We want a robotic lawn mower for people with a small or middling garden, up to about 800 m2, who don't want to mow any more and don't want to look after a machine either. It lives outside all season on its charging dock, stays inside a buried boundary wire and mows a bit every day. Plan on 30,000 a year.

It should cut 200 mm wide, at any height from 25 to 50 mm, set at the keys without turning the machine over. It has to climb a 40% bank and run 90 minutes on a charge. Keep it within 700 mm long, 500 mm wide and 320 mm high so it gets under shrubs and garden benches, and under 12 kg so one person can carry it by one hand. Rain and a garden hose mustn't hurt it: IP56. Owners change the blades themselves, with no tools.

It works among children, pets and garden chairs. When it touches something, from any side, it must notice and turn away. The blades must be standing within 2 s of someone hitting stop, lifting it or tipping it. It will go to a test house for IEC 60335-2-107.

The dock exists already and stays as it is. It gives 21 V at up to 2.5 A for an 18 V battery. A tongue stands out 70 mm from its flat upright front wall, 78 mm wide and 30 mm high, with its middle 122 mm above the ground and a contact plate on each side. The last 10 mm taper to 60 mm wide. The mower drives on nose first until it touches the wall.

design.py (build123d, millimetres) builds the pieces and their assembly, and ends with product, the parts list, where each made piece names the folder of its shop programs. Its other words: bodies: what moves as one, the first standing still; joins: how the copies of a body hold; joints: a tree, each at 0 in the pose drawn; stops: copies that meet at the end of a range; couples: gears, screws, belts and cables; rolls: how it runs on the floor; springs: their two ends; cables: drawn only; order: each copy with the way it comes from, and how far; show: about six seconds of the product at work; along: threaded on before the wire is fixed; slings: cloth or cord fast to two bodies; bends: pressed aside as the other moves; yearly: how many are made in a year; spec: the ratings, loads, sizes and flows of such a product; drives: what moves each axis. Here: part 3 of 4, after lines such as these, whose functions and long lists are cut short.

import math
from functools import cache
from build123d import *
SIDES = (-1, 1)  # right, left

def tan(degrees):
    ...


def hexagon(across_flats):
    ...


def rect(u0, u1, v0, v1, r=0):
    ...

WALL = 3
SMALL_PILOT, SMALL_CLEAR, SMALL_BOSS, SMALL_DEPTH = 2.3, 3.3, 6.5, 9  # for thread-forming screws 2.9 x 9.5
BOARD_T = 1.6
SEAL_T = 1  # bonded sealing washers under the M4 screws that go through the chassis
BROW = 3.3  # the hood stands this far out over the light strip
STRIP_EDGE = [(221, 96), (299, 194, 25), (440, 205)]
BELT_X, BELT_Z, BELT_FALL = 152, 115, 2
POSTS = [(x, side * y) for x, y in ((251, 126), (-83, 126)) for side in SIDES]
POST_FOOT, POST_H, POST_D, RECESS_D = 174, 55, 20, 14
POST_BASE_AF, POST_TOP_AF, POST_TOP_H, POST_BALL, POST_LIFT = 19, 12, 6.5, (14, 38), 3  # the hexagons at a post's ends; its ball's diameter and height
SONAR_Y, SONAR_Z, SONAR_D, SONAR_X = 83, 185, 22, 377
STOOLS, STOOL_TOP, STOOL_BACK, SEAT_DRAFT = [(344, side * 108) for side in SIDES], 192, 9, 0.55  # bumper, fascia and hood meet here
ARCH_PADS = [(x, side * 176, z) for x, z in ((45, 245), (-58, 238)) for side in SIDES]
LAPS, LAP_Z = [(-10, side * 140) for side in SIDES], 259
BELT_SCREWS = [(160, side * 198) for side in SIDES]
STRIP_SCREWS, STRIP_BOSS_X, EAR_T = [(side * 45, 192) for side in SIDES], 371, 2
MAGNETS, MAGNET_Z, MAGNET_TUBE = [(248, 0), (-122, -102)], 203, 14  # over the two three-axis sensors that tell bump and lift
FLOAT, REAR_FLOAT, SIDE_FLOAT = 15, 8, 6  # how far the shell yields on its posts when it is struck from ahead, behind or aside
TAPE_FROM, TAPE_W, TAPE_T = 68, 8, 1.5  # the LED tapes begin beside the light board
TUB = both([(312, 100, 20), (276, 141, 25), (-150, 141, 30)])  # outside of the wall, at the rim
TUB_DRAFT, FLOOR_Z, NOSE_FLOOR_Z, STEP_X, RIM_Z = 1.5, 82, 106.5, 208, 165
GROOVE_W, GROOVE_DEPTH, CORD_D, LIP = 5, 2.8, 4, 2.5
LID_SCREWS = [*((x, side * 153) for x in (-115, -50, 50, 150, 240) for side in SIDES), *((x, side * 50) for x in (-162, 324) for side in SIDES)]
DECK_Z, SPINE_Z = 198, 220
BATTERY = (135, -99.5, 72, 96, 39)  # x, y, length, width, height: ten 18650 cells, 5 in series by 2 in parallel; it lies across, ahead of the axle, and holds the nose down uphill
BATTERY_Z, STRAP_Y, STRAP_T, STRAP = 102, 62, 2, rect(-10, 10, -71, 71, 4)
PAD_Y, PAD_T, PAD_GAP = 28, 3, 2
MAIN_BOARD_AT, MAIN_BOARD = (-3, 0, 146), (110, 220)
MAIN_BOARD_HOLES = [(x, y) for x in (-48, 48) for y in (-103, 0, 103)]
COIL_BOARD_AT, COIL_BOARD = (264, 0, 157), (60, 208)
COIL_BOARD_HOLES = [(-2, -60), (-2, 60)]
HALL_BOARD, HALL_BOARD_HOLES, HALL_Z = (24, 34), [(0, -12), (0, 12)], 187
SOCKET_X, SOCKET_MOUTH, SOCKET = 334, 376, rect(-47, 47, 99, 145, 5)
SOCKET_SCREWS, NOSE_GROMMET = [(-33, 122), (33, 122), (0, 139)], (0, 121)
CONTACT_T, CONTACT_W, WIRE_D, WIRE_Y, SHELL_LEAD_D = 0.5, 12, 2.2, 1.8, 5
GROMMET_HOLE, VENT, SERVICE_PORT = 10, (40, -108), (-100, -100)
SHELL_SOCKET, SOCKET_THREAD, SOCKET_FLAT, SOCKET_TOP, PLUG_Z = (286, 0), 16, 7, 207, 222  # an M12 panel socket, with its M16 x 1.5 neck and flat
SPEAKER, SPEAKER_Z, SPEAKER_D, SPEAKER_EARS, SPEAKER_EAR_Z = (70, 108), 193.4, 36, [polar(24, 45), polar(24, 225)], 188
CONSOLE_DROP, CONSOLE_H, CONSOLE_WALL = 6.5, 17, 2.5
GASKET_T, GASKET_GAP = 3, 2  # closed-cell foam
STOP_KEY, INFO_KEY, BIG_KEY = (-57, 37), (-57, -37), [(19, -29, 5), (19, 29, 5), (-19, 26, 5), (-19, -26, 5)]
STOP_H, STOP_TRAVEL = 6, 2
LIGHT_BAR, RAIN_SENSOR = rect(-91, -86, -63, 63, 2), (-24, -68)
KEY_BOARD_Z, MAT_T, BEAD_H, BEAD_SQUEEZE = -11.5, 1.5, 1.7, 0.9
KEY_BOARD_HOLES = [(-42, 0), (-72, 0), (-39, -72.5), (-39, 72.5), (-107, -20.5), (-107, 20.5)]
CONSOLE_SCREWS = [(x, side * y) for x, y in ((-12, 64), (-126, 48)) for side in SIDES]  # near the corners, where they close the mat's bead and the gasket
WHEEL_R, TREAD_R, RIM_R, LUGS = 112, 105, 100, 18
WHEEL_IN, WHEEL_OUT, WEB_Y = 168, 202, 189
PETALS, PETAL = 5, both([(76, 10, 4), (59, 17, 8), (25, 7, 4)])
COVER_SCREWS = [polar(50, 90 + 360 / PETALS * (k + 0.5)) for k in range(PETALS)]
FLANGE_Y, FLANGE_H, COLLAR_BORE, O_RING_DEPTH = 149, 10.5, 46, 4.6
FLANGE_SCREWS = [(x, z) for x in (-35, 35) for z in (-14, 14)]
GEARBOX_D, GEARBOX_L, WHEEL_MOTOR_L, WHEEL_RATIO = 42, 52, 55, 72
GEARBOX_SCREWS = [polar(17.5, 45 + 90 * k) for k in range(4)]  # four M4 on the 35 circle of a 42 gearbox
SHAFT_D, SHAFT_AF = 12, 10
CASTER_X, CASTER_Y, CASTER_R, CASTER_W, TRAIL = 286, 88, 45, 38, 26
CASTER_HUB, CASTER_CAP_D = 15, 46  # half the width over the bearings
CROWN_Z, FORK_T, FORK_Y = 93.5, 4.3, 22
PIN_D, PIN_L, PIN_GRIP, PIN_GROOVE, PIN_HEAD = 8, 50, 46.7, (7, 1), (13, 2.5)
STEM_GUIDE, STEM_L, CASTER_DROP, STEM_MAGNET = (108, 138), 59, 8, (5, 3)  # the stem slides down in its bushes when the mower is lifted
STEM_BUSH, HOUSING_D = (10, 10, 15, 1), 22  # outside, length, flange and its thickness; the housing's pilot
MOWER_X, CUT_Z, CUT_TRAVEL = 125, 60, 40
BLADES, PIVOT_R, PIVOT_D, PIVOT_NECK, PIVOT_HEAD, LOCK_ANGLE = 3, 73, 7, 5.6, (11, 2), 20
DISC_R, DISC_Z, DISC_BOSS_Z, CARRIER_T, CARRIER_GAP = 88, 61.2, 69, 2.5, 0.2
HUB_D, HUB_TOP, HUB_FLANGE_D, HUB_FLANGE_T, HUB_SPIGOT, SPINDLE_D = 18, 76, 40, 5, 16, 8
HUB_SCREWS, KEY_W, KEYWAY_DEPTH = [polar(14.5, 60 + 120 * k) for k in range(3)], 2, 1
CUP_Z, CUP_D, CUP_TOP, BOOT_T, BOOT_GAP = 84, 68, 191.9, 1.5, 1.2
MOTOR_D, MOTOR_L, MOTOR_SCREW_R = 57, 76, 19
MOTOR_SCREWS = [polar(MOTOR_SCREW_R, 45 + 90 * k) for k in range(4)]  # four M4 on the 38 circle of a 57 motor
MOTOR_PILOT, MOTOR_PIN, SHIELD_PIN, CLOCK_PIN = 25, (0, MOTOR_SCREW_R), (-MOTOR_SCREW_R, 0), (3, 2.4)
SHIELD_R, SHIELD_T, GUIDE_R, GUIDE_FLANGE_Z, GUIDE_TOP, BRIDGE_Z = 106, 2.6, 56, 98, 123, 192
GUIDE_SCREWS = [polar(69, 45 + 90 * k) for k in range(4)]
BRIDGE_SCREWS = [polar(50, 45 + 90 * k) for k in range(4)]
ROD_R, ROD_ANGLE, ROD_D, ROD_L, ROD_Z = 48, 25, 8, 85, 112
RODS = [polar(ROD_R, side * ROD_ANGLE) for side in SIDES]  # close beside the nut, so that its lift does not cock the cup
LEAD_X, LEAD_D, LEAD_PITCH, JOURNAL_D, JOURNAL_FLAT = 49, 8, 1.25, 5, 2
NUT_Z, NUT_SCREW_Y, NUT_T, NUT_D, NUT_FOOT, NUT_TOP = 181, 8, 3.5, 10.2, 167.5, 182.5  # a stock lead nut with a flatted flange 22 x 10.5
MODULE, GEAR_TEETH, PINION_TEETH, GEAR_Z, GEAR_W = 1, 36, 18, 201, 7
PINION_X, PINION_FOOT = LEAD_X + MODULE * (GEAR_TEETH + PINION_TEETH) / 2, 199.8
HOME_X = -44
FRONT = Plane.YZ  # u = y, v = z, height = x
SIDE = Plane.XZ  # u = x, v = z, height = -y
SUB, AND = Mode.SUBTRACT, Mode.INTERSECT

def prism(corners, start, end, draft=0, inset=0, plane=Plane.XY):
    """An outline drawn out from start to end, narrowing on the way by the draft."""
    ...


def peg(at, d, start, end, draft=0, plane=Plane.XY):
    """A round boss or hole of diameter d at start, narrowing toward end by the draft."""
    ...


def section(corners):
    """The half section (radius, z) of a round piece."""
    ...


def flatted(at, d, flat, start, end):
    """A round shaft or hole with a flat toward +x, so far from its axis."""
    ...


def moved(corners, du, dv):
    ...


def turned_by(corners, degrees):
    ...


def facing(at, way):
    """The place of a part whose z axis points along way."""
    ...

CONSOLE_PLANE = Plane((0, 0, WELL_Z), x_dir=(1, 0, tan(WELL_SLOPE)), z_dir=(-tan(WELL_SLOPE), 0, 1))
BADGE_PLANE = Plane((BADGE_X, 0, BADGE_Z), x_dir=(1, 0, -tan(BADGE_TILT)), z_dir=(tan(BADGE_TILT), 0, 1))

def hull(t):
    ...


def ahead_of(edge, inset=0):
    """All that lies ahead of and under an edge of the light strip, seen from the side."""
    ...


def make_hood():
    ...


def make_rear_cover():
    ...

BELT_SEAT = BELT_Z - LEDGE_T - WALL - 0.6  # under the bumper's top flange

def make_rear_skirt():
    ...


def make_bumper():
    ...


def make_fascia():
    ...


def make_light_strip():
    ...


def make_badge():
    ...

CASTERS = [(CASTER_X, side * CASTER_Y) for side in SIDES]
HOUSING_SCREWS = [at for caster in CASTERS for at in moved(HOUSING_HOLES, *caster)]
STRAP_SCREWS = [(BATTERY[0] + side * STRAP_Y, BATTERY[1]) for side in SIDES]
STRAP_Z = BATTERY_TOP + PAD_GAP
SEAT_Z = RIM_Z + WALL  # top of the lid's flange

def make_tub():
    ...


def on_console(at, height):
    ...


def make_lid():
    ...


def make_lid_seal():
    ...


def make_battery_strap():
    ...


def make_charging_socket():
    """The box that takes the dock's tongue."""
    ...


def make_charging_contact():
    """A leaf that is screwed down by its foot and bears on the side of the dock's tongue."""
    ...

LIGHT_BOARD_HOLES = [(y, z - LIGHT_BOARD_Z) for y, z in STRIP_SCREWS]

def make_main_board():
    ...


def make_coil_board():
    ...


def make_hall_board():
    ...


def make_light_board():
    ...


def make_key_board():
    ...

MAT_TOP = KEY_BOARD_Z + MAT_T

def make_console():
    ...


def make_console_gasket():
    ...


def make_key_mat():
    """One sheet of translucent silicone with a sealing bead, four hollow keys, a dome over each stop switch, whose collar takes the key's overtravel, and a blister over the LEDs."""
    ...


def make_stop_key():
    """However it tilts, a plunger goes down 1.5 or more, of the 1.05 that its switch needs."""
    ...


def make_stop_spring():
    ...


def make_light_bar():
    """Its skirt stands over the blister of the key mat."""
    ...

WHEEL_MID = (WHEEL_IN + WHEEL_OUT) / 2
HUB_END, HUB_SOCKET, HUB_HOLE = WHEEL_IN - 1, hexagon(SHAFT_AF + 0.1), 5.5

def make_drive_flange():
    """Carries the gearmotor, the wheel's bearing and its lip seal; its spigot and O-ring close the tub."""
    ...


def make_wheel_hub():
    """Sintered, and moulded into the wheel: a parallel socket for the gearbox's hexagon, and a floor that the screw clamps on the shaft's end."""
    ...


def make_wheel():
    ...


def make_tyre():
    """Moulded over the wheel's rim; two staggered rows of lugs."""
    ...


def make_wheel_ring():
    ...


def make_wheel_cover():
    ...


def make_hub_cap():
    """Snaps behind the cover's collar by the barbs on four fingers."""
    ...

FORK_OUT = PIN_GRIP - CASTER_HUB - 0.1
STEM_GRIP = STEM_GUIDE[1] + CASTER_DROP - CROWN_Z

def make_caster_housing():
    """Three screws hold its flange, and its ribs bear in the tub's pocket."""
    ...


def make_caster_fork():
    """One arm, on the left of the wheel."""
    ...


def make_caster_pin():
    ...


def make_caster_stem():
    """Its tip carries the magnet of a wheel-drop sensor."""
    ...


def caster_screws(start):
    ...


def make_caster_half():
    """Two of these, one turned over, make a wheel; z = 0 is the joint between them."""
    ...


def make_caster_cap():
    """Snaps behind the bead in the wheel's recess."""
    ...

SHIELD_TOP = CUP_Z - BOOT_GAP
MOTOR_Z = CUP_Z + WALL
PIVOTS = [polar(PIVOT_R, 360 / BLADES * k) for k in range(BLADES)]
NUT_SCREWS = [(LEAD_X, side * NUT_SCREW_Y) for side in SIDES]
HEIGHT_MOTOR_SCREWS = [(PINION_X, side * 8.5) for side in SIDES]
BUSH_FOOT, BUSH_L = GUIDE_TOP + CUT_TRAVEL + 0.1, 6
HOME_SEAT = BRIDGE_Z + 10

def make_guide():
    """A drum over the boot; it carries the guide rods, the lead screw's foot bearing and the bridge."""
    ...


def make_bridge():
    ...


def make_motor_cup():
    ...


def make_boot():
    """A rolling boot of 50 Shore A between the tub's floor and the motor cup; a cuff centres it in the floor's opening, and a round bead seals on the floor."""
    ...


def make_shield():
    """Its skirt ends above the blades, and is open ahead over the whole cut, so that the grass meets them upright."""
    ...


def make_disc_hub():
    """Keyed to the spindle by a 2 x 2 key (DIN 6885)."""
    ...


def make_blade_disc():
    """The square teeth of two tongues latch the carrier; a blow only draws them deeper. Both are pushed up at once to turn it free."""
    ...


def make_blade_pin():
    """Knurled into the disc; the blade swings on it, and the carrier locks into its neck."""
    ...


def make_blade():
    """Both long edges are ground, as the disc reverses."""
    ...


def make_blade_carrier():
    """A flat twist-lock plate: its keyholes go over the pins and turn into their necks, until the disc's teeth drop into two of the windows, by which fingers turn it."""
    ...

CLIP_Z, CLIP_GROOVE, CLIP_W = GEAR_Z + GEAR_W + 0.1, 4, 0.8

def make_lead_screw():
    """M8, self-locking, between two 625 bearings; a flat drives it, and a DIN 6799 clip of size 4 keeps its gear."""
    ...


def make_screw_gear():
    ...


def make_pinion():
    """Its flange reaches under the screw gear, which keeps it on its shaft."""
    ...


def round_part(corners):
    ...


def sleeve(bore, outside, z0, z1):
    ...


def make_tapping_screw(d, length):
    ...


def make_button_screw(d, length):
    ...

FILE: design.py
def make_bearing(bore, outside, width):
    """Inner ring, and outer ring with its two sunken seals."""
    inner, outer = ((bore + share * (outside - bore)) / 2 for share in (0.3, 0.78))
    ring = [(inner + 0.3, 0.5), (outer, 0.5), (outer, 0), (outside / 2, 0, 0.3)]
    return sleeve(bore, 2 * inner, 0, width), round_part([*ring, *((r, width - z, *more) for r, z, *more in reversed(ring))])


def make_clip(groove, outside, thickness):
    with BuildPart() as clip:
        add(sleeve(groove, outside, 0, thickness))
        add(prism([(0, -0.38 * groove), (outside, -0.5 * groove), (outside, 0.5 * groove), (0, 0.38 * groove)], 0, thickness), mode=SUB)
    return clip.part


def make_lip_seal(shaft, outside, width):
    return round_part([(shaft / 2, 0), (outside / 2, 0), (outside / 2, width), (outside / 2 - 1.2, width), (outside / 2 - 1.2, 1.2), (shaft / 2 + 1.2, 1.2),
        (shaft / 2 + 1.2, width - 1), (shaft / 2, width - 1)])


def make_grommet(bore=0, places=()):
    r = GROMMET_HOLE / 2
    with BuildPart() as grommet:
        revolve(section([(0, -WALL - 2), (r, -WALL - 2), (r + 1.2, -WALL), (r, -WALL), (r, 0), (r + 2.5, 0), (r + 2.5, 1.6, 1), (0, 1.6)]), Axis.Z)
        for at in places:
            add(peg(at, bore, -WALL - 2, 1.6), mode=SUB)
    return grommet.part


GEARBOX_BACK = FLANGE_Y - GEARBOX_L
WHEEL_MOTOR_BACK = GEARBOX_BACK - WHEEL_MOTOR_L


def make_wheel_stator():
    r, back, front = GEARBOX_D / 2, WHEEL_MOTOR_BACK, GEARBOX_BACK
    return round_part([(0, back), (r - 1, back), (r, back + 1), (r, front), (2.55, front), (2.55, front - 8), (12, front - 8), (12, back + 12), (2.55, back + 12), (2.55, back + 4),
        (0, back + 4)])


def make_wheel_rotor():
    back, front = WHEEL_MOTOR_BACK, GEARBOX_BACK
    return round_part([(0, back + 4.5), (2.5, back + 4.5), (2.5, back + 12.2), (11.5, back + 12.2), (11.5, front - 8.2), (2.5, front - 8.2), (2.5, front + 1), (4, front + 1),
        (4, front + 9), (0, front + 9)])


def make_wheel_gearbox():
    r = GEARBOX_D / 2
    with BuildPart() as housing:
        revolve(section([(17, GEARBOX_BACK), (r, GEARBOX_BACK), (r, FLANGE_Y), (10, FLANGE_Y), (10, FLANGE_Y - 0.6), (SHAFT_D / 2 + 0.03, FLANGE_Y - 0.6),
            (SHAFT_D / 2 + 0.03, FLANGE_Y - 16), (17, FLANGE_Y - 16)]), Axis.Z)
        add([peg(at, 4, FLANGE_Y, FLANGE_Y - 8) for at in GEARBOX_SCREWS], mode=SUB)
    return housing.part


def make_wheel_shaft():
    """The gearbox's planet carrier and output shaft, with a hexagon and an M5 thread for the wheel."""
    with BuildPart() as shaft:
        revolve(section([(4.3, GEARBOX_BACK + 0.2), (16.6, GEARBOX_BACK + 0.2), (16.6, FLANGE_Y - 16.1), (SHAFT_D / 2, FLANGE_Y - 16.1), (SHAFT_D / 2, HUB_END - 0.8),
            (SHAFT_D / 2 - 0.4, HUB_END - 0.3), (0, HUB_END - 0.3), (0, GEARBOX_BACK + 9.5), (4.3, GEARBOX_BACK + 9.5)]), Axis.Z)
        add(prism(hexagon(SHAFT_AF), HUB_END - 1, WEB_Y) & peg((0, 0), SHAFT_AF - 0.6, WEB_Y, HUB_END - 1, -45))
        add(peg((0, 0), 5, WEB_Y, WEB_Y - 11), mode=SUB)
    return shaft.part


def make_blade_stator():
    r, top = MOTOR_D / 2, MOTOR_Z + MOTOR_L
    with BuildPart() as stator:
        revolve(section([(5.03, MOTOR_Z - 2), (MOTOR_PILOT / 2, MOTOR_Z - 2), (MOTOR_PILOT / 2, MOTOR_Z), (r, MOTOR_Z), (r, top - 1), (r - 1, top), (0, top), (0, top - 6), (5.03, top - 6),
            (5.03, top - 18), (14.5, top - 18), (14.5, MOTOR_Z + 13), (5.03, MOTOR_Z + 13)]), Axis.Z)
        add([peg(at, 4, MOTOR_Z, MOTOR_Z + 8) for at in MOTOR_SCREWS], mode=SUB)
        add(peg(MOTOR_PIN, CLOCK_PIN[0] + 0.3, MOTOR_Z, MOTOR_Z + 3), mode=SUB)
    return stator.part


def make_blade_rotor():
    """With its key, an M4 thread in the shaft's end, and a lead-in for the seal's lip."""
    top, end = MOTOR_Z + MOTOR_L, DISC_Z + 0.8
    with BuildPart() as rotor:
        revolve(section([(0, end + 11), (2, end + 11), (2, end), (SPINDLE_D / 2 - 0.4, end), (SPINDLE_D / 2 - 0.01, end + 0.4), (SPINDLE_D / 2 - 0.01, HUB_TOP), (4.6, HUB_TOP),
            (5, HUB_TOP + 1.2), (5, MOTOR_Z + 13.1), (14, MOTOR_Z + 13.1), (14, top - 18.1), (5, top - 18.1), (5, top - 7), (0, top - 7)]), Axis.Z)
        add(prism(rect(3, SPINDLE_D / 2 + 0.8, -0.98, 0.98), end + 2, HUB_TOP - 2))
    return rotor.part


def make_height_motor():
    with BuildPart() as case:
        revolve(section([(0, BRIDGE_Z - 62), (12.2, BRIDGE_Z - 62), (12.2, BRIDGE_Z - 21), (12.5, BRIDGE_Z - 21), (12.5, BRIDGE_Z), (3.5, BRIDGE_Z), (3.5, BRIDGE_Z + 2.5),
            (2.02, BRIDGE_Z + 2.5), (2.02, BRIDGE_Z - 10), (0, BRIDGE_Z - 10)]), Axis.Z)
        add([peg((0, y), 3, BRIDGE_Z, BRIDGE_Z - 6.5) for x, y in HEIGHT_MOTOR_SCREWS], mode=SUB)
    return case.part


def make_height_shaft():
    with BuildPart() as shaft:
        add(peg((0, 0), 4, BRIDGE_Z - 9.9, GEAR_Z + GEAR_W))
        add(prism(rect(1.5, 3, -3, 3), PINION_FOOT, GEAR_Z + GEAR_W), mode=SUB)
    return shaft.part

def make_lead_nut():
    with BuildPart() as nut:
        add(peg((0, 0), 22, NUT_Z - NUT_T, NUT_Z) & prism(rect(-5.25, 5.25, -12, 12), NUT_FOOT, NUT_TOP))
        add(peg((0, 0), NUT_D, NUT_FOOT, NUT_TOP))
        add([peg((0, 0), LEAD_D, NUT_FOOT, NUT_TOP), *(peg((0, y), 3.5, NUT_Z - NUT_T, NUT_Z) for x, y in NUT_SCREWS)], mode=SUB)
    return nut.part


def make_post():
    """A rubber column that bends when the shell is bumped: its foot with stud, hexagon and ball, and the socket that the shell is screwed to, which can rise on the ball."""
    r, ball, centre, shoulder = POST_D / 2, POST_BALL[0] / 2, POST_BALL[1], POST_H - POST_TOP_H
    with BuildPart() as foot:
        revolve(section([(0, -8), (2.5, -8), (2.5, 0), (9, 0), (9, 3), (8, 22, 4), (2.5, 28), (2.5, centre), (0, centre)]), Axis.Z)
        add(prism(hexagon(POST_BASE_AF), 0, 3))
        with Locations((0, 0, centre)):
            Sphere(ball)
    with BuildPart() as head:
        revolve(section([(0, centre - POST_LIFT - 3), (r, centre - POST_LIFT - 3, 1), (r, shoulder, 1), (0, shoulder)]), Axis.Z)
        add(prism(hexagon(POST_TOP_AF), shoulder, POST_H) & peg((0, 0), POST_TOP_AF - 1.5, POST_H, shoulder, -45))
        room, low = ball + 0.05, centre - POST_LIFT
        revolve(section([(0, low - room), (room, low - room, room - 0.01), (room, centre + room, room - 0.01), (0, centre + room)]), Axis.Z, mode=SUB)
        add(peg((0, 0), 5, POST_H, POST_H - 9), mode=SUB)
    return foot.part, head.part


def make_shell_socket():
    """Goes through the lid from inside, with its lead on it."""
    with BuildPart() as socket:
        add([prism(hexagon(19), DECK_Z - WALL, DECK_Z - WALL - 3), peg((0, 0), 13, DECK_Z - WALL - 3, DECK_Z - WALL - 8)])
        add(flatted((0, 0), SOCKET_THREAD, SOCKET_FLAT, DECK_Z - WALL, SOCKET_TOP))
        add(peg((0, 0), 12, SOCKET_TOP, SOCKET_TOP - 9), mode=SUB)
    return socket.part


def make_shell_plug():
    """Angled toward the right, and moulded onto the shell's lead."""
    with BuildPart() as plug:
        revolve(section([(0, SOCKET_TOP - 8), (6, SOCKET_TOP - 8), (6, SOCKET_TOP), (7.5, SOCKET_TOP), (7.5, PLUG_Z - 7), (6.5, PLUG_Z - 7), (6.5, PLUG_Z + 6.5, 2), (0, PLUG_Z + 6.5)]), Axis.Z)
        add(peg((0, PLUG_Z), 10, 0, 22, 3, SIDE))
    return plug.part


def make_speaker():
    r, ear = SPEAKER_D / 2, SPEAKER_EAR_Z - SPEAKER_Z
    with BuildPart() as speaker:
        revolve(section([(0, -11), (9, -11), (9, -6), (r - 2, -3), (r, -3), (r, 0), (r - 3, 0), (6, -2.5), (0, -1.5)]), Axis.Z)
        add(prism(turned_by(rect(-28, 28, -4, 4, 3), 45), ear, ear - 1.5))
        add([peg(at, SMALL_CLEAR, ear, ear - 1.5) for at in SPEAKER_EARS], mode=SUB)
    return speaker.part


def make_battery():
    """Ten cells in a shrunk sleeve, with the protection board on their ends."""
    _, _, length, width, height = BATTERY
    with BuildPart() as pack:
        add(prism(rect(-width / 2, width / 2, 0, height, 9.5), -length / 2, length / 2, plane=FRONT))
        add([peg((y * 19.2, z), 3, -length / 2, length / 2 - 6, 0, FRONT) for y in (-1.5, -0.5, 0.5, 1.5) for z in (0, height)], mode=SUB)
    return pack.part


def make_sonar():
    r = SONAR_D / 2
    return round_part([(0, -18), (r - 1, -18), (r - 1, -13), (r + 1.5, -13), (r + 1.5, -12), (r, -12), (r, -2.5), (r - 1.2, -2.5), (r - 1.5, -0.4, 0.5), (7.2, -0.4), (7.2, -0.8),
        (6.8, -0.8), (6.8, -0.2), (0, -0.2)])


def make_led_tape(side):
    """As it lies on the inner face of the light strip, from the light board round the corner and down the sweep."""
    with BuildPart() as tape:
        add(hull(BROW + WALL))
        add(hull(BROW + WALL + TAPE_T), mode=SUB)
        add(ahead_of(STRIP_EDGE, -2 - TAPE_W), mode=AND)
        add(ahead_of(STRIP_EDGE, -2), mode=SUB)
        add(prism(rect(0, 500, *sorted((side * TAPE_FROM, side * 300))), BELT_Z + 2, 300), mode=AND)
    return tape.part


# ---------------------------------------------------------------- places
UP, DOWN, AHEAD, BACK = (0, 0, 1), (0, 0, -1), (1, 0, 0), (-1, 0, 0)
OVER = Rot(180, 0, 0)
AXLES = [Plane((0, 0, WHEEL_R), x_dir=(-side, 0, 0), z_dir=(0, side, 0)).location for side in SIDES]
WHEELS = [axle * Pos(0, 0, WHEEL_MID) for axle in AXLES]
SWIVELS = [Pos(*at) for at in CASTERS]
CASTER_AXLES = [Plane((x - TRAIL, y, CASTER_R), x_dir=(1, 0, 0), z_dir=(0, -1, 0)).location for x, y in CASTERS]
HALVES = [axle * turn for axle in CASTER_AXLES for turn in (Location(), Rot(0, 0, 90) * OVER)]
MOWER = Pos(MOWER_X, 0, 0)
BAY = Pos(*BATTERY[:2]) * Rot(0, 0, 90)
CONSOLE = CONSOLE_PLANE.offset(-CONSOLE_DROP).location
CONSOLE_UP = tuple(CONSOLE_PLANE.z_dir)
LIGHT_BOARD_PLACE = Plane((STRIP_BOSS_X - EAR_T, 0, STRIP_SCREWS[0][1]), x_dir=(0, 1, 0), z_dir=(1, 0, tan(SEAT_DRAFT))).location * Pos(0, -LIGHT_BOARD_HOLES[0][1], -BOARD_T)
HALL_PLACES = [*(Pos(*at, HALL_Z - BOARD_T) * Rot(0, 0, 180 * k) for k, at in enumerate(MAGNETS)), MOWER * Pos(HOME_X, 0, HOME_SEAT)]
CONTACT_PLACES = [Plane((SOCKET_X + 2.5, y, z), x_dir=(0, math.copysign(1, y), 0), z_dir=AHEAD).location for y, z in SOCKET_SCREWS[:2]]
NOSE_WALL_X = TUB[0][0] - (RIM_Z - NOSE_GROMMET[1]) * tan(TUB_DRAFT)

if __name__ == "__main__":
    screw, small_screw = make_tapping_screw(3.9, 13), make_tapping_screw(2.9, 9.5)
    long_screw, sealing_washer = make_tapping_screw(3.9, 16), sleeve(4.5, 7, 0, SEAL_T)
    post_foot, post_head = make_post()
    inner_6001, outer_6001 = make_bearing(12, 28, 8)
    inner_608, outer_608 = make_bearing(8, 22, 7)
    inner_625, outer_625 = make_bearing(5, 16, 5)
    bearings_608 = [half * Pos(0, 0, CASTER_HUB - 7) for half in HALVES]
    bearings_625 = [MOWER * Pos(LEAD_X, 0, z) for z in (GUIDE_TOP - 5, BRIDGE_Z)]
    stems, pins = [swivel * Pos(0, 0, CROWN_Z) for swivel in SWIVELS], [axle * Pos(0, 0, -FORK_OUT) for axle in CASTER_AXLES]
    clips = [place * Pos(0, 0, grip + 0.05) for places, grip in ((stems, STEM_GRIP), (pins, PIN_GRIP)) for place in places]
    stem_bush = sleeve(PIN_D + 0.14, STEM_BUSH[0], 0, STEM_BUSH[1]) + sleeve(PIN_D + 0.14, STEM_BUSH[2], 0, STEM_BUSH[3])
    spokes = [MOWER * Rot(0, 0, 360 / BLADES * k) * Pos(PIVOT_R, 0, 0) for k in range(BLADES)]

    def each(places, piece):
        return [piece.moved(place) for place in places]

    assembly = Compound(children=[
        make_tub(),  # Chassis tub-1
        make_lid(),  # Chassis lid-1
        Pos(0, 0, RIM_Z - GROOVE_DEPTH / 2) * make_lid_seal(),  # Lid seal-1
        *each([Pos(*at, SEAT_Z) for at in LID_SCREWS], screw),  # Lid screw
        Pos(*SERVICE_PORT, FLOOR_Z) * OVER * make_grommet(),  # Service plug-1
        Pos(*VENT, DECK_Z) * make_grommet(),  # Vent-1
        Pos(*SPEAKER, SPEAKER_Z) * make_speaker(),  # Speaker-1
        Pos(*SPEAKER, (SPEAKER_Z + DECK_Z - WALL) / 2) * Solid.make_torus(17, 1),  # Speaker O-ring-1
        *each([Pos(*at, SPEAKER_EAR_Z - 1.5) * OVER for at in moved(SPEAKER_EARS, *SPEAKER)], small_screw),  # Speaker screw
        Plane((NOSE_WALL_X, *NOSE_GROMMET), x_dir=(0, 1, 0), z_dir=(1, 0, -tan(TUB_DRAFT))).location * make_grommet(WIRE_D, [(side * WIRE_Y, 0) for side in SIDES]),  # Nose grommet-1
        Pos(*SHELL_SOCKET) * make_shell_socket(),  # Shell socket-1
        Pos(*SHELL_SOCKET, DECK_Z) * (prism(hexagon(19), 0, 3) - peg((0, 0), SOCKET_THREAD, 0, 3)),  # Shell socket nut-1
        Pos(*SHELL_SOCKET) * make_shell_plug(),  # Shell plug-1
        BAY * Pos(0, 0, BATTERY_Z) * make_battery(),  # Battery-1
        BAY * Pos(0, 0, STRAP_Z) * make_battery_strap(),  # Battery strap-1
        *each([BAY * Pos(0, side * PAD_Y, STRAP_Z - PAD_T) for side in SIDES], prism(rect(-10, 10, -10, 10), 0, PAD_T)),  # Battery pad
        *each([Pos(*at, STRAP_Z + STRAP_T) for at in STRAP_SCREWS], screw),  # Strap screw
        Pos(*MAIN_BOARD_AT) * make_main_board(),  # Main board-1
        *each([Pos(*MAIN_BOARD_AT) * Pos(*at, BOARD_T) for at in MAIN_BOARD_HOLES], screw),  # Main board screw
        Pos(*COIL_BOARD_AT) * make_coil_board(),  # Wire sensor board-1
        *each([Pos(*COIL_BOARD_AT) * Pos(*at, BOARD_T) for at in COIL_BOARD_HOLES], screw),  # Wire sensor screw
        *each(HALL_PLACES, make_hall_board()),  # Hall sensor board
        *each([place * Pos(*at) * (OVER if k < 2 else Pos(0, 0, BOARD_T)) for k, place in enumerate(HALL_PLACES) for at in HALL_BOARD_HOLES], small_screw),  # Hall board screw
        make_charging_socket(),  # Charging socket-1
        *each(CONTACT_PLACES, make_charging_contact()),  # Charging contact
        *each([facing((SOCKET_X + 2.5 + (CONTACT_T if y else 0), y, z), AHEAD) for y, z in SOCKET_SCREWS], screw),  # Socket screw
        CONSOLE * make_console(),  # Console-1
        CONSOLE * Pos(0, 0, -CONSOLE_H - (GASKET_GAP + GASKET_T) / 2) * make_console_gasket(),  # Console gasket-1
        CONSOLE * make_key_mat(),  # Key mat-1
        CONSOLE * Pos(0, 0, KEY_BOARD_Z - BOARD_T) * make_key_board(),  # Key board-1
        *each([CONSOLE * Pos(*at, KEY_BOARD_Z - BOARD_T) * OVER for at in KEY_BOARD_HOLES], small_screw),  # Key board screw
        CONSOLE * Pos(*STOP_KEY) * make_stop_key(),  # Stop key-1
        CONSOLE * Pos(*STOP_KEY, MAT_TOP) * make_stop_spring(),  # Stop spring-1
        CONSOLE * make_light_bar(),  # Light bar-1
        CONSOLE * Pos(*RAIN_SENSOR) * round_part([(0, -10), (5, -10), (5, -7), (4, -7), (4, 0.6, 0.5), (0, 0.6)]),  # Rain sensor-1
        *each([CONSOLE * Pos(*at, -CONSOLE_H - GASKET_GAP - WALL) * OVER for at in CONSOLE_SCREWS], screw),  # Console screw
        *each(AXLES, make_drive_flange()),  # Drive flange
        *each([axle * Pos(*at, FLANGE_Y + WALL) for axle in AXLES for at in FLANGE_SCREWS], screw),  # Flange screw
        *each([axle * Pos(0, 0, FLANGE_Y - O_RING_DEPTH + 1.6) for axle in AXLES], Solid.make_torus(23.75, 1.25)),  # Flange O-ring
        *each(AXLES, make_wheel_stator()),  # Wheel motor stator
        *each(AXLES, make_wheel_rotor()),  # Wheel motor rotor
        *each(AXLES, make_wheel_gearbox()),  # Wheel gearbox
        *each(AXLES, make_wheel_shaft()),  # Wheel gearbox output
        *each([axle * Pos(*at, FLANGE_Y + FLANGE_H) for axle in AXLES for at in GEARBOX_SCREWS], sealing_washer),  # Gearbox sealing washer
        *each([axle * Pos(*at, FLANGE_Y + FLANGE_H + SEAL_T) for axle in AXLES for at in GEARBOX_SCREWS], make_button_screw(4, 16)),  # Gearbox screw, thread lock
        *each([axle * Pos(0, 0, FLANGE_Y) for axle in AXLES], inner_6001),  # Wheel bearing 2RS inner ring
        *each([axle * Pos(0, 0, FLANGE_Y) for axle in AXLES], outer_6001),  # Wheel bearing 2RS outer ring
        *each([axle * Pos(0, 0, FLANGE_Y + FLANGE_H) for axle in AXLES], make_lip_seal(SHAFT_D, 22, 5)),  # Wheel shaft seal
        *each(WHEELS, make_wheel_hub()),  # Wheel hub
        *each(WHEELS, make_wheel()),  # Drive wheel
        *each(WHEELS, make_tyre()),  # Tyre
        *each(AXLES, make_wheel_ring()),  # Wheel ring
        *each(AXLES, make_wheel_cover()),  # Wheel cover
        *each([axle * Pos(*at, WEB_Y) * OVER for axle in AXLES for at in COVER_SCREWS], screw),  # Cover screw
        *each([axle * Pos(0, 0, WEB_Y + WALL) for axle in AXLES], make_button_screw(5, 12)),  # Wheel screw, thread lock
        *each(AXLES, make_hub_cap()),  # Hub cap
        *each(SWIVELS, make_caster_housing()),  # Caster housing
        *each([Pos(*at, NOSE_FLOOR_Z - WALL) * OVER for at in HOUSING_SCREWS], screw),  # Caster housing screw
        *each([swivel * Pos(0, 0, z) * turn for swivel in SWIVELS for z, turn in zip(STEM_GUIDE, (Location(), OVER))], stem_bush),  # Stem bush
        *each(SWIVELS, make_caster_fork()),  # Caster fork
        *each(stems, make_caster_stem()),  # Caster stem
        *each([stem * Pos(0, 0, STEM_L - STEM_MAGNET[1]) for stem in stems], peg((0, 0), STEM_MAGNET[0], 0, STEM_MAGNET[1])),  # Stem magnet
        *each(pins, make_caster_pin()),  # Caster pin
        *each(clips, make_clip(PIN_GROOVE[0], 14, 0.9)),  # Caster clip
        *each(bearings_608, inner_608),  # Caster bearing 2RS inner ring
        *each(bearings_608, outer_608),  # Caster bearing 2RS outer ring
        *each(HALVES, make_caster_half()),  # Caster wheel half
        *each([half * Pos(*at, 2.5) for half in HALVES for at in caster_screws(0)], small_screw),  # Caster wheel screw
        *each(CASTER_AXLES, make_caster_cap()),  # Caster cap
        MOWER * make_boot(),  # Boot-1
        MOWER * make_guide(),  # Height guide-1
        *each([MOWER * Pos(*at, GUIDE_FLANGE_Z + WALL) for at in GUIDE_SCREWS], screw),  # Guide screw
        *each([MOWER * Pos(*at, ROD_Z) for at in RODS], round_part([(0, 0), (3.2, 0), (4, 0.8), (4, ROD_L - 0.8), (3.2, ROD_L), (0, ROD_L)])),  # Guide rod
        MOWER * make_bridge(),  # Height bridge-1
        *each([MOWER * Pos(*at, BRIDGE_Z + WALL) for at in BRIDGE_SCREWS], screw),  # Bridge screw
        *each(bearings_625, inner_625),  # Lead bearing 2RS inner ring
        *each(bearings_625, outer_625),  # Lead bearing 2RS outer ring
        MOWER * Pos(LEAD_X, 0, 0) * make_lead_screw(),  # Lead screw-1
        MOWER * Pos(LEAD_X, 0, 0) * make_screw_gear(),  # Screw gear-1
        MOWER * Pos(LEAD_X, 0, CLIP_Z + 0.05) * Rot(0, 0, 180) * make_clip(CLIP_GROOVE, 9, 0.7),  # Gear clip-1
        MOWER * Pos(PINION_X, 0, 0) * make_pinion(),  # Pinion-1
        MOWER * Pos(PINION_X, 0, 0) * make_height_motor(),  # Height motor-1
        MOWER * Pos(PINION_X, 0, 0) * make_height_shaft(),  # Height motor shaft-1
        *each([MOWER * Pos(*at, BRIDGE_Z + WALL) for at in HEIGHT_MOTOR_SCREWS], make_button_screw(3, 8)),  # Height motor screw, thread lock
        MOWER * make_motor_cup(),  # Motor cup-1
        *each([MOWER * Pos(*RODS[0], z) for z in (BUSH_FOOT, CUP_TOP - BUSH_L)], sleeve(ROD_D + 0.12, ROD_D + 2, 0, BUSH_L)),  # Guide bush
        MOWER * Pos(LEAD_X, 0, 0) * make_lead_nut(),  # Lead nut-1
        *each([MOWER * Pos(*at, NUT_Z - NUT_T) * OVER for at in NUT_SCREWS], small_screw),  # Nut screw
        MOWER * Pos(HOME_X, 0, CUP_TOP - 3) * peg((0, 0), 6, 0, 3),  # Home magnet-1
        MOWER * make_blade_stator(),  # Blade motor stator-1
        MOWER * make_blade_rotor(),  # Blade motor rotor-1
        MOWER * make_shield(),  # Shield-1
        MOWER * Pos(0, 0, SHIELD_TOP - 4) * make_lip_seal(10, 18, 4),  # Spindle seal-1
        *each([MOWER * Pos(*at, SHIELD_TOP - SHIELD_T) * OVER for at in MOTOR_SCREWS], sealing_washer),  # Motor sealing washer
        *each([MOWER * Pos(*at, SHIELD_TOP - SHIELD_T - SEAL_T) * OVER for at in MOTOR_SCREWS], make_button_screw(4, 14)),  # Blade motor screw, thread lock
        MOWER * make_disc_hub(),  # Disc hub-1
        MOWER * Pos(0, 0, DISC_Z - 1.6) * sleeve(4.3, 12, 0, 1.6),  # Spindle washer-1
        MOWER * Pos(0, 0, DISC_Z - 1.6) * OVER * make_button_screw(4, 10),  # Spindle screw, thread lock-1
        MOWER * make_blade_disc(),  # Blade disc-1
        *each([MOWER * Pos(*at, DISC_Z) * OVER for at in HUB_SCREWS], make_button_screw(4, 8)),  # Disc screw, thread lock
        *each(spokes, make_blade_pin()),  # Blade pin
        *each([spoke * Pos(0, 0, CUT_Z) for spoke in spokes], make_blade()),  # Blade
        MOWER * make_blade_carrier(),  # Blade carrier-1
        *each([Pos(*at, POST_FOOT) for at in POSTS], sleeve(5, 6, -8, 0)),  # Post insert
        *each([Pos(*at, POST_FOOT) for at in POSTS], post_foot),  # Shell post
        *each([Pos(*at, POST_FOOT) for at in POSTS], post_head),  # Shell post head
        *each([Pos(*at, POST_FOOT + POST_H + WALL) for at in POSTS], make_button_screw(5, 10)),  # Post screw, nylon patch
        make_hood(),  # Hood-1
        BADGE_PLANE.location * make_badge(),  # Badge-1
        make_rear_cover(),  # Rear cover-1
        make_rear_skirt(),  # Rear skirt-1
        make_bumper(),  # Bumper-1
        make_fascia(),  # Fascia-1
        make_light_strip(),  # Light strip-1
        make_led_tape(SIDES[0]),  # Right LED tape-1
        make_led_tape(SIDES[1]),  # Left LED tape-1
        LIGHT_BOARD_PLACE * make_light_board(),  # Light board-1
        *each([LIGHT_BOARD_PLACE * Pos(*at) * OVER for at in LIGHT_BOARD_HOLES], small_screw),  # Light board screw
        *each([facing((SONAR_X, side * SONAR_Y, SONAR_Z), AHEAD) for side in SIDES], make_sonar()),  # Ultrasonic sensor
        *each([Pos(*at, MAGNET_Z) for at in MAGNETS], peg((0, 0), 10, 0, 5)),  # Shell magnet
        *each([Pos(*at, LAP_Z - WALL) * OVER for at in LAPS], screw),  # Lap screw
        *each([Pos(x, y, z - WALL) * OVER for x, y, z in ARCH_PADS], screw),  # Arch screw
        *each([Pos(*at, BELT_SEAT + WALL - 0.2) for at in BELT_SCREWS], screw),  # Belt screw
        *each([Pos(*at, STOOL_TOP - WALL) * OVER for at in STOOLS], long_screw),  # Nose screw
    ])


# ---------------------------------------------------------------- product
def named(piece, *numbers):
    return [f"{piece}-{n}" for n in numbers or (1,)]


def run(piece, last, first=1):
    return named(piece, *range(first, last + 1))


def put(copies, way=None, travel=30, **more):
    copies = [copies] if isinstance(copies, str) else copies
    return {"put": copies, **({"from": list(way), "travel": travel} if way else {}), **more}


def group(name, *steps):
    return {"group": name, "steps": list(steps)}


def made(folder, material, finish, **more):
    return {"folder": folder, "material": material, "finish": finish, **more}


def tapped(d, pitch, places, start, end):
    return [{"male": False, "d": d, "pitch": pitch, "from": [*at, start], "to": [*at, end]} for at in places]


def bearing(piece, n):
    return [f"{piece} 2RS inner ring-{n}", f"{piece} 2RS outer ring-{n}"]


BLACK, CHASSIS_BLACK, DARK_GREY, ORANGE = "#262626 plastic", "#1e1e1e plastic", "#474a4e plastic", "#f07d1a plastic"
SCREW, SMALL_SCREW = {"bought": "TAPPING 3.9x13", "finish": "stainless steel"}, {"bought": "TAPPING 2.9x9.5", "finish": "stainless steel"}
WHEEL_DRIVE = "brushless motor 42 mm 18 V 26 W 3250 rpm 0.075 N m with Hall encoder, on a three-stage planetary gearbox 72:1"
BLADE_MOTOR = "brushless motor 57 mm 18 V 60 W 3350 rpm 0.17 N m with Hall encoder"
HEIGHT_MOTOR = "geared DC motor 25 mm 18 V 3 W 192 rpm 0.08 N m with Hall encoder and suppression capacitors"
BUFFER = "flexible hood post 20 x 55, 2.3 N/mm: EPDM column on a hexagon with M5 stud, its ball captive with 3 mm of lift in a socket with hexagon and M5 bush"
SIDE_NAMES = ("right", "left")
LEFT, RIGHT = (0, 1, 0), (0, -1, 0)
CONSOLE_DOWN = tuple(-v for v in CONSOLE_UP)
LOCKED, PATCHED = ", thread lock", ", nylon patch"

pieces = {
    "Hood": made("hood", "ASA", "#5a5e62 plastic"),
    "Badge": made("badge", "ASA", ORANGE),
    "Rear cover": made("rear_cover", "ASA", DARK_GREY),
    "Rear skirt": made("rear_skirt", "ASA", BLACK),
    "Bumper": made("bumper", "ASA", BLACK),
    "Fascia": made("fascia", "ASA", "#151617 plastic"),
    "Light strip": made("light_strip", "PC", "#7fe030 plastic"),
    "Chassis tub": made("tub", "PP-GF30", CHASSIS_BLACK),
    "Chassis lid": made("lid", "PP-GF30", CHASSIS_BLACK),
    "Battery strap": made("battery_strap", "stainless steel 304", "stainless steel"),
    "Charging socket": made("charging_socket", "PA6-GF30 V0", CHASSIS_BLACK),
    "Charging contact": made("charging_contact", "phosphor bronze", "nickel"),
    "Console": made("console", "ASA", "#232425 plastic"),
    "Console gasket": made("console_gasket", "foam", "black rubber"),
    "Key mat": made("key_mat", "silicone", "#333436 rubber"),
    "Stop key": made("stop_key", "ASA", "#e0302c plastic"),
    "Stop spring": made("stop_spring", "stainless steel 304", "stainless steel"),
    "Light bar": made("light_bar", "PC", "#9a9c9e plastic"),
    "Drive flange": made("drive_flange", "PA6-GF30", CHASSIS_BLACK),
    "Wheel hub": made("wheel_hub", "sintered stainless steel", "stainless steel"),
    "Drive wheel": made("drive_wheel", "PP-GF30", "#202020 plastic"),
    "Tyre": made("tyre", "TPE", "#1c1c1c rubber"),
    "Wheel ring": made("wheel_ring", "ASA", ORANGE),
    "Wheel cover": made("wheel_cover", "ASA", "#414448 plastic"),
    "Hub cap": made("hub_cap", "PP", "#414448 plastic"),
    "Caster housing": made("caster_housing", "PA6-GF30", CHASSIS_BLACK),
    "Caster fork": made("caster_fork", "PA6-GF30", CHASSIS_BLACK),
    "Caster stem": made("caster_stem", "stainless steel 304", "stainless steel"),
    "Caster pin": made("caster_pin", "stainless steel 304", "stainless steel"),
    "Caster wheel half": made("caster_half", "PP", "#1a1a1a plastic"),
    "Caster cap": made("caster_cap", "PP", "#1a1a1a plastic"),
    "Boot": made("boot", "rubber EPDM", "black rubber"),
    "Height guide": made("guide", "PP-GF30", CHASSIS_BLACK),
    "Height bridge": made("bridge", "PP-GF30", CHASSIS_BLACK),
    "Lead screw": made("lead_screw", "stainless steel 304", "stainless steel", threads=[{"male": True, "d": LEAD_D, "pitch": LEAD_PITCH, "from": [0, 0, GUIDE_TOP],
        "to": [0, 0, BRIDGE_Z]}]),
    "Screw gear": made("screw_gear", "acetal (POM)", "white plastic"),
    "Pinion": made("pinion", "PA6", "#d8d4c4 plastic"),
    "Motor cup": made("motor_cup", "PA6-GF30", CHASSIS_BLACK),
    "Shield": made("shield", "PP-GF30", CHASSIS_BLACK),
    "Disc hub": made("disc_hub", "aluminium 6061-T6", "aluminium"),
    "Blade disc": made("blade_disc", "PA6-GF30", CHASSIS_BLACK),
    "Blade pin": made("blade_pin", "stainless steel 304", "stainless steel"),
    "Blade": made("blade", "stainless steel 420", "stainless steel"),
    "Blade carrier": made("blade_carrier", "PA6-GF30", "#3a3a3a plastic"),
    "Main board": made("main_board", "FR4", "green"),
    "Wire sensor board": made("coil_board", "FR4", "green"),
    "Hall sensor board": made("hall_board", "FR4", "green"),
    "Key board": made("key_board", "FR4", "green"),
    "Light board": made("light_board", "FR4", "green"),
    **{f"{n} screw": SCREW for n in ("Lid", "Strap", "Main board", "Wire sensor", "Socket", "Console", "Flange", "Cover", "Caster housing", "Guide", "Bridge", "Lap", "Arch", "Belt")},
    **{f"{n} screw": SMALL_SCREW for n in ("Hall board", "Key board", "Caster wheel", "Nut", "Light board", "Speaker")},
    "Nose screw": {"bought": "TAPPING 3.9x16", "finish": "stainless steel"},
    **{n: {"bought": f"ISO7380 {size}", "finish": "stainless steel"} for n, size in {"Gearbox screw" + LOCKED: "M4x16", "Wheel screw" + LOCKED: "M5x12",
        "Height motor screw" + LOCKED: "M3x8", "Blade motor screw" + LOCKED: "M4x14", "Spindle screw" + LOCKED: "M4x10", "Disc screw" + LOCKED: "M4x8",
        "Post screw" + PATCHED: "M5x10"}.items()},
    **{f"{n} 2RS {ring} ring": {"bought": f"BEARING {size}"} for n, size in (("Wheel bearing", 6001), ("Caster bearing", 608), ("Lead bearing", 625))
        for ring in ("inner", "outer")},
    "Spindle washer": {"bought": "thick washer DIN 7349 4.3 x 12 x 1.6", "material": "stainless steel 304", "finish": "stainless steel", "grams": 1.2},
    **{f"{n} sealing washer": {"bought": "bonded sealing washer M4, 4.5 x 7 x 1, stainless with an NBR lip", "material": "stainless steel 304", "finish": "stainless steel",
        "grams": 0.2} for n in ("Gearbox", "Motor")},
    "Caster clip": {"bought": "DIN6799 7", "finish": "stainless steel"},
    "Gear clip": {"bought": "DIN6799 4", "finish": "stainless steel"},
    "Guide rod": {"bought": f"ISO2338 {ROD_D}x{ROD_L}", "finish": "stainless steel"},
    "Guide bush": {"bought": "solid polymer plain bearing 8 x 10 x 6", "material": "acetal (POM)", "finish": "grey plastic", "grams": 0.3},
    "Stem bush": {"bought": "solid polymer plain bearing 8 x 10 x 10 with flange 15 x 1", "material": "acetal (POM)", "finish": "grey plastic", "grams": 0.6},
    "Lead nut": {"bought": "lead nut M8 x 15 with flatted flange 22 x 10.5, brass", "material": "brass C360", "finish": "brass", "grams": 8,
        "threads": tapped(LEAD_D, LEAD_PITCH, [(0, 0)], NUT_FOOT, NUT_TOP)},
    "Post insert": {"bought": "INSERT M5x8"},
    "Shell post": {"bought": BUFFER, "material": "rubber EPDM", "finish": "black rubber", "grams": 26,
        "threads": [{"male": True, "d": 5, "pitch": 0.8, "from": [0, 0, 0], "to": [0, 0, -8]}]},
    "Shell post head": {"bought": BUFFER, "material": "rubber EPDM", "finish": "black rubber", "grams": 9, "threads": tapped(5, 0.8, [(0, 0)], POST_H, POST_H - 9)},
    "Speaker": {"bought": "waterproof loudspeaker 36 mm 8 ohm 2 W, IP67, with a stainless frame and mounting bar", "material": "stainless steel 304", "finish": "stainless steel", "grams": 16},
    "Shell magnet": {"bought": "MAGNET 10x5"},
    "Stem magnet": {"bought": "MAGNET 5x3"},
    "Home magnet": {"bought": "MAGNET 6x3"},
    "Flange O-ring": {"bought": "ORING 45x2.5"},
    "Speaker O-ring": {"bought": "ORING 32x2"},
    "Lid seal": {"bought": "round cord 4 mm of closed-cell EPDM foam, joined to a ring", "material": "foam", "finish": "black rubber", "grams": 9},
    "Wheel shaft seal": {"bought": "radial lip seal 12 x 22 x 5, NBR", "material": "rubber NBR", "finish": "black rubber", "grams": 3},

    "Spindle seal": {"bought": "radial lip seal 10 x 18 x 4, NBR", "material": "rubber NBR", "finish": "black rubber", "grams": 2},
    "Nose grommet": {"bought": "sealing grommet 10 for two wires of 2.2, EPDM", "material": "rubber EPDM", "finish": "black rubber", "grams": 1},
    "Shell socket": {"bought": "M12 panel socket, 8 poles, IP67, for rear mounting, with its O-ring and lead", "material": "brass C360", "finish": "nickel", "grams": 18,
        "threads": [{"male": True, "d": SOCKET_THREAD, "pitch": 1.5, "from": [0, 0, DECK_Z - WALL], "to": [0, 0, SOCKET_TOP]}, *tapped(12, 1, [(0, 0)], SOCKET_TOP, SOCKET_TOP - 9)]},
    "Shell socket nut": {"bought": "flat lock nut M16 x 1.5, 19 across flats", "material": "brass C360", "finish": "nickel", "grams": 3, "threads": tapped(SOCKET_THREAD, 1.5, [(0, 0)], 0, 3)},
    "Shell plug": {"bought": "angled M12 plug, 8 poles, IP67, moulded onto its lead", "material": "PBT-GF30", "finish": "black plastic", "grams": 14,
        "threads": [{"male": True, "d": 12, "pitch": 1, "from": [0, 0, SOCKET_TOP], "to": [0, 0, SOCKET_TOP - 8]}]},
    "Service plug": {"bought": "blind grommet 10, EPDM", "material": "rubber EPDM", "finish": "black rubber", "grams": 1},
    "Vent": {"bought": "snap-in ePTFE membrane vent 10, IP67", "material": "TPE", "finish": "grey rubber", "grams": 1},
    "Battery": {"bought": "lithium-ion battery pack 18 V 5 Ah 90 Wh, 5S2P 18650, with protection board, fuse and thermistor", "material": "PVC", "finish": "#3060b0 plastic",
        "grams": 650},
    "Battery pad": {"bought": "self-adhesive EPDM foam pad 20 x 20 x 3", "material": "foam", "finish": "black rubber", "grams": 0.2},
    "Ultrasonic sensor": {"bought": "sealed ultrasonic sensor 48 kHz 5 V in a rubber sleeve, with driver", "material": "PBT-GF30", "finish": "#202020 plastic", "grams": 12},
    "Rain sensor": {"bought": "sealed two-electrode rain sensor 8 mm", "material": "PBT-GF30", "finish": "grey plastic", "grams": 2},
    **{f"{name.title()} LED tape": {"bought": "sealed side-bending LED tape 8 x 300, green, 5 V 1.2 W, self-adhesive", "material": "silicone", "finish": "#b0f060 plastic", "grams": 5}
        for name in SIDE_NAMES},
    "Wheel motor stator": {"bought": WHEEL_DRIVE, "material": "steel C45", "finish": "black paint", "grams": 290},
    "Wheel motor rotor": {"bought": WHEEL_DRIVE, "material": "steel C45", "finish": "steel", "grams": 100},
    "Wheel gearbox": {"bought": WHEEL_DRIVE, "material": "steel C45", "finish": "zinc steel", "grams": 210, "threads": tapped(4, 0.7, GEARBOX_SCREWS, FLANGE_Y, FLANGE_Y - 8)},
    "Wheel gearbox output": {"bought": WHEEL_DRIVE, "material": "stainless steel 420", "finish": "stainless steel", "grams": 190,
        "threads": tapped(5, 0.8, [(0, 0)], WEB_Y, WEB_Y - 11)},
    "Blade motor stator": {"bought": BLADE_MOTOR, "material": "steel C45", "finish": "aluminium", "grams": 580, "threads": tapped(4, 0.7, MOTOR_SCREWS, MOTOR_Z, MOTOR_Z + 8)},
    "Blade motor rotor": {"bought": BLADE_MOTOR, "material": "stainless steel 420", "finish": "stainless steel", "grams": 220,
        "threads": tapped(4, 0.7, [(0, 0)], DISC_Z + 0.8, DISC_Z + 11.8)},
    "Height motor": {"bought": HEIGHT_MOTOR, "material": "steel C45", "finish": "zinc steel", "grams": 100,
        "threads": tapped(3, 0.5, [(0, y) for x, y in HEIGHT_MOTOR_SCREWS], BRIDGE_Z, BRIDGE_Z - 6.5)},
    "Height motor shaft": {"bought": HEIGHT_MOTOR, "material": "steel C45", "finish": "steel", "grams": 3},
}

bodies = {
    "chassis": ["Chassis tub-1"],
    "shell": [*(f"{n}-1" for n in ("Hood", "Badge", "Rear cover", "Rear skirt", "Bumper", "Fascia", "Light strip", "Light board", "Right LED tape", "Left LED tape")),
        *(c for n in ("Light board screw", "Ultrasonic sensor", "Shell magnet", "Lap screw", "Belt screw", "Nose screw") for c in run(n, 2)), *run("Arch screw", 4),
        *run("Shell post head", 4), *run("Post screw" + PATCHED, 4)],
    "stop key": ["Stop key-1"],
    "mowing head": [*(f"{n}-1" for n in ("Motor cup", "Lead nut", "Home magnet", "Blade motor stator", "Shield", "Spindle seal")), *run("Guide bush", 2), *run("Nut screw", 2),
        *run("Motor sealing washer", 4), *run("Blade motor screw" + LOCKED, 4)],
    "disc": [*(f"{n}-1" for n in ("Blade motor rotor", "Disc hub", "Spindle washer", "Spindle screw" + LOCKED, "Blade disc", "Blade carrier")), *run("Disc screw" + LOCKED, 3),
        *run("Blade pin", BLADES)],
    **{f"blade {n}": named("Blade", n) for n in range(1, BLADES + 1)},
    "lead screw": ["Lead screw-1", "Screw gear-1", "Gear clip-1", *run("Lead bearing 2RS inner ring", 2)],
    "pinion": ["Pinion-1", "Height motor shaft-1"],
}
joints = [
    {"name": "cutting height", "type": "slide", "on": "chassis", "moves": "mowing head", "at": [MOWER_X, 0, BUSH_FOOT], "axis": UP, "range": [-CUT_TRAVEL, 0]},
    {"name": "cutting disc", "type": "hinge", "on": "mowing head", "moves": "disc", "at": [MOWER_X, 0, DISC_Z], "axis": UP},
    *({"name": f"blade {k + 1}", "type": "hinge", "on": "disc", "moves": f"blade {k + 1}", "at": [MOWER_X + x, y, CUT_Z], "axis": UP} for k, (x, y) in enumerate(PIVOTS)),
    {"name": "lead screw", "type": "hinge", "on": "chassis", "moves": "lead screw", "at": [MOWER_X + LEAD_X, 0, GUIDE_TOP], "axis": UP},
    {"name": "height motor", "type": "hinge", "on": "chassis", "moves": "pinion", "at": [MOWER_X + PINION_X, 0, GEAR_Z], "axis": UP},
    # the shell floats every way on its rubber posts, which centre it, and lifts 3; only the fore-and-aft float is a joint
    {"name": "bump", "type": "slide", "on": "chassis", "moves": "shell", "at": [*POSTS[0], POST_FOOT + POST_BALL[1]], "axis": AHEAD, "range": [-FLOAT, REAR_FLOAT]},
    {"name": "stop key", "type": "slide", "on": "chassis", "moves": "stop key", "at": on_console(STOP_KEY, -CONSOLE_DROP), "axis": CONSOLE_UP, "range": [-STOP_TRAVEL, 0]},
]
couples = [
    {"follows": "lead screw", "drive": "cutting height", "ratio": -360 / LEAD_PITCH, "between": ["Lead screw-1", "Lead nut-1"]},
    {"follows": "height motor", "drive": "lead screw", "ratio": -GEAR_TEETH / PINION_TEETH, "between": ["Pinion-1", "Screw gear-1"]},
]
drives = [
    {"joint": "cutting height", "by": ["Height motor-1", "Height motor shaft-1"], "rated": 50, "peak": 120, "speed": 2},
    {"joint": "cutting disc", "by": ["Blade motor stator-1", "Blade motor rotor-1"], "rated": 0.17, "peak": 0.26, "speed": 20100},
]
joins = [
    ["Badge-1", "Hood-1", "glue"], ["Shell magnet-1", "Hood-1", "glue"], ["Shell magnet-2", "Rear cover-1", "glue"], ["Home magnet-1", "Motor cup-1", "glue"],
    ["Light strip-1", "Fascia-1", "glue"], ["Light bar-1", "Console-1", "glue"], ["Rain sensor-1", "Console-1", "glue"],
    ["Service plug-1", "Chassis tub-1", "snap"], ["Nose grommet-1", "Chassis tub-1", "snap"], ["Vent-1", "Chassis lid-1", "snap"],
    ["Spindle seal-1", "Shield-1", "press"], ["Pinion-1", "Height motor shaft-1", "press"],
    ["Lead bearing 2RS outer ring-1", "Height guide-1", "press"], ["Lead bearing 2RS outer ring-2", "Height bridge-1", "press"],
    *([c, "Lead screw-1", "press"] for c in run("Lead bearing 2RS inner ring", 2)),
    *([c, "Chassis lid-1", "press"] for c in run("Post insert", 4)),
    *([c, "Blade disc-1", "press"] for c in run("Blade pin", BLADES)),
    *([c, "Height guide-1", "press"] for c in run("Guide rod", 2)),
    *([c, "Motor cup-1", "press"] for c in run("Guide bush", 2)),
    *([c, "Fascia-1", "glue"] for c in run("Ultrasonic sensor", 2)),
    *([f"{name.title()} LED tape-1", "Light strip-1", "glue"] for name in SIDE_NAMES),
    *([c, "Battery strap-1", "glue"] for c in run("Battery pad", 2)),
]
fit_drives, fit_casters, fit_wheels, caster_stops = [], [], [], []
for n, side, name in zip((1, 2), SIDES, SIDE_NAMES):
    one = lambda *names: [f"{piece}-{n}" for piece in names]
    out, inward = (0, side, 0), (0, -side, 0)
    stem, axle, (near, far) = n, n + 2, (2 * n - 1, 2 * n)
    bodies[f"{name} wheel"] = [*one("Drive wheel", "Wheel hub", "Tyre", "Wheel ring", "Wheel cover", "Hub cap", "Wheel screw" + LOCKED, "Wheel gearbox output",
        "Wheel bearing 2RS inner ring"), *run("Cover screw", PETALS * n, PETALS * n - 4)]
    bodies[f"{name} rotor"] = one("Wheel motor rotor")
    bodies[f"{name} caster"] = [*one("Caster fork", "Caster stem", "Stem magnet", "Caster pin"), *named("Caster clip", stem, axle), *named("Caster bearing 2RS inner ring", near, far)]
    bodies[f"{name} caster wheel"] = [*one("Caster cap"), *named("Caster wheel half", near, far), *named("Caster bearing 2RS outer ring", near, far),
        *run("Caster wheel screw", 4 * n, 4 * n - 3)]
    joints += [
        {"name": f"{name} wheel", "type": "hinge", "on": "chassis", "moves": f"{name} wheel", "at": [0, side * WHEEL_MID, WHEEL_R], "axis": LEFT},
        {"name": f"{name} rotor", "type": "hinge", "on": "chassis", "moves": f"{name} rotor", "at": [0, side * GEARBOX_BACK, WHEEL_R], "axis": LEFT},
        {"name": f"{name} caster", "type": "turn-slide", "on": "chassis", "moves": f"{name} caster", "at": [CASTER_X, side * CASTER_Y, STEM_GUIDE[0]], "axis": UP,
            "range": {"slide": [-CASTER_DROP, 0]}, "lifted": True},
        {"name": f"{name} caster wheel", "type": "hinge", "on": f"{name} caster", "moves": f"{name} caster wheel", "at": [CASTER_X - TRAIL, side * CASTER_Y, CASTER_R],
            "axis": LEFT},
    ]
    caster_stops += [
        {"joint": f"{name} caster.slide", "at": 0, "between": [f"Caster fork-{n}", f"Stem bush-{near}"]},
        {"joint": f"{name} caster.slide", "at": -CASTER_DROP, "between": [f"Caster clip-{stem}", f"Stem bush-{far}"]},
    ]
    couples.append({"follows": f"{name} rotor", "drive": f"{name} wheel", "ratio": WHEEL_RATIO, "between": one("Wheel motor rotor", "Wheel gearbox output"), "unit": True})
    drives.append({"joint": f"{name} wheel", "by": one("Wheel motor stator", "Wheel motor rotor"), "rated": 3.8, "peak": 7.5, "speed": 270})
    joins += [
        [*one("Drive wheel", "Wheel hub"), "overmould"], [*one("Tyre", "Drive wheel"), "overmould"], [*one("Hub cap", "Wheel cover"), "snap"],
        [*one("Wheel bearing 2RS outer ring", "Drive flange"), "press"], [*one("Wheel bearing 2RS inner ring", "Wheel gearbox output"), "press"],
        [*one("Wheel shaft seal", "Drive flange"), "press"],
        [f"Caster cap-{n}", f"Caster wheel half-{near}", "snap"],
        [*one("Caster stem", "Caster fork"), "press"], [*one("Caster pin", "Caster fork"), "press"], [*one("Stem magnet", "Caster stem"), "glue"],
        *([f"Stem bush-{k}", f"Caster housing-{n}", "press"] for k in (near, far)),
        *([f"Caster bearing 2RS outer ring-{k}", f"Caster wheel half-{k}", "press"] for k in (near, far)),
        *([f"Caster bearing 2RS inner ring-{k}", f"Caster pin-{n}", "press"] for k in (near, far)),
    ]
    fit_drives += [
        # an anvil backs the inner ring through the seal's empty seat; the seal follows, greased, over a sleeve on the hexagon
        group(f"{name} drive", put(one("Drive flange")), put(bearing("Wheel bearing", n), inward, 25), put(one("Flange O-ring"), inward, 15),
            put(one("Wheel motor stator", "Wheel motor rotor", "Wheel gearbox", "Wheel gearbox output"), inward, 55), put(one("Wheel shaft seal"), out, 35),
            put(run("Gearbox sealing washer", 4 * n, 4 * n - 3), out, 10), put(run("Gearbox screw" + LOCKED, 4 * n, 4 * n - 3), out, 20)),
        put(f"@{name} drive", out, 120), put(run("Flange screw", 4 * n, 4 * n - 3), out, 20),
    ]
    fit_casters += [
        group(f"{name} caster wheel", put(f"Caster wheel half-{near}"), put(f"Caster wheel half-{far}", LEFT), put(run("Caster wheel screw", 4 * n - 2, 4 * n - 3), RIGHT),
            put(run("Caster wheel screw", 4 * n, 4 * n - 1), LEFT),
            put(bearing("Caster bearing", near), RIGHT, 15), put(bearing("Caster bearing", far), LEFT, 15)),
        group(f"{name} caster housing", put(one("Caster housing")), put(f"Stem bush-{near}", DOWN, 20), put(f"Stem bush-{far}", UP, 15)),
        group(f"{name} caster", put(one("Caster fork")), put(one("Caster stem"), DOWN, 65), put(one("Stem magnet"), UP, 6), put(one("Caster pin"), LEFT, 55),
            put(f"@{name} caster housing", UP, 55), put(f"Caster clip-{stem}", BACK, 12)),
        put(f"@{name} caster", DOWN, 55), put(run("Caster housing screw", 3 * n, 3 * n - 2), DOWN, 14),
        put(f"@{name} caster wheel", RIGHT, 40), put(f"Caster clip-{axle}", BACK, 10), put(one("Caster cap"), RIGHT, 14),
    ]
    fit_wheels += [
        group(f"{name} wheel", put(one("Wheel hub")), put(one("Drive wheel"), out), put(one("Tyre"), in_place="poured"), put(one("Wheel ring"), out),
            put(one("Wheel cover"), out), put(run("Cover screw", PETALS * n, PETALS * n - 4), inward, 40)),
        put(f"@{name} wheel", out), put(one("Wheel screw" + LOCKED), out, 40), put(one("Hub cap"), out, 12),
    ]

order = [
    put("Chassis tub-1"), put("Service plug-1", DOWN, 10), put("Nose grommet-1", AHEAD, 10), *fit_casters,
    group("cup", put("Motor cup-1"), put("Guide bush-1", DOWN, 10), put("Guide bush-2", UP, 10), put("Home magnet-1", UP, 6), put("Lead nut-1", DOWN, 20),
        put(run("Nut screw", 2), DOWN, 12), put("Lead screw-1", UP, 80)),
    # the lead screw is pressed into its foot bearing on the bench, where an anvil reaches the inner ring from below
    group("guide", put("Height guide-1"), put(run("Guide rod", 2), UP, 20), put(bearing("Lead bearing", 1), UP, 10), put("@cup", UP, 125)),
    put("Boot-1", UP, 100), put("@guide", UP, 100), put(run("Guide screw", 4), UP, 20), put(["Blade motor stator-1", "Blade motor rotor-1"], UP, 140),
    group("shield", put("Shield-1"), put("Spindle seal-1", UP, 8)), put("@shield", DOWN, 35), put(run("Motor sealing washer", 4), DOWN, 8),
        put(run("Blade motor screw" + LOCKED, 4), DOWN, 16),
    group("bridge", put("Height bridge-1"), put(bearing("Lead bearing", 2), DOWN, 10), put(["Height motor-1", "Height motor shaft-1"], DOWN, 20),
        put(run("Height motor screw" + LOCKED, 2), UP, 12), put("Hall sensor board-3", UP, 10), put(named("Hall board screw", 5, 6), UP, 12)),
    put("@bridge", UP, 85), put(run("Bridge screw", 4), UP, 20), put("Pinion-1", UP, 12), put("Screw gear-1", UP, 14), put("Gear clip-1", AHEAD, 10),
    *fit_drives,
    put("Charging socket-1", AHEAD), put(run("Charging contact", 2), AHEAD, 60), put(run("Socket screw", 3), AHEAD, 60),
    put("Wire sensor board-1", UP, 60), put(run("Wire sensor screw", 2), UP, 14), put("Main board-1", UP, 40), put(run("Main board screw", 6), UP, 20),
    put("Battery-1", UP, 90), group("strap", put("Battery strap-1"), put(run("Battery pad", 2), DOWN, 10)), put("@strap", UP, 50), put(run("Strap screw", 2), UP, 20),
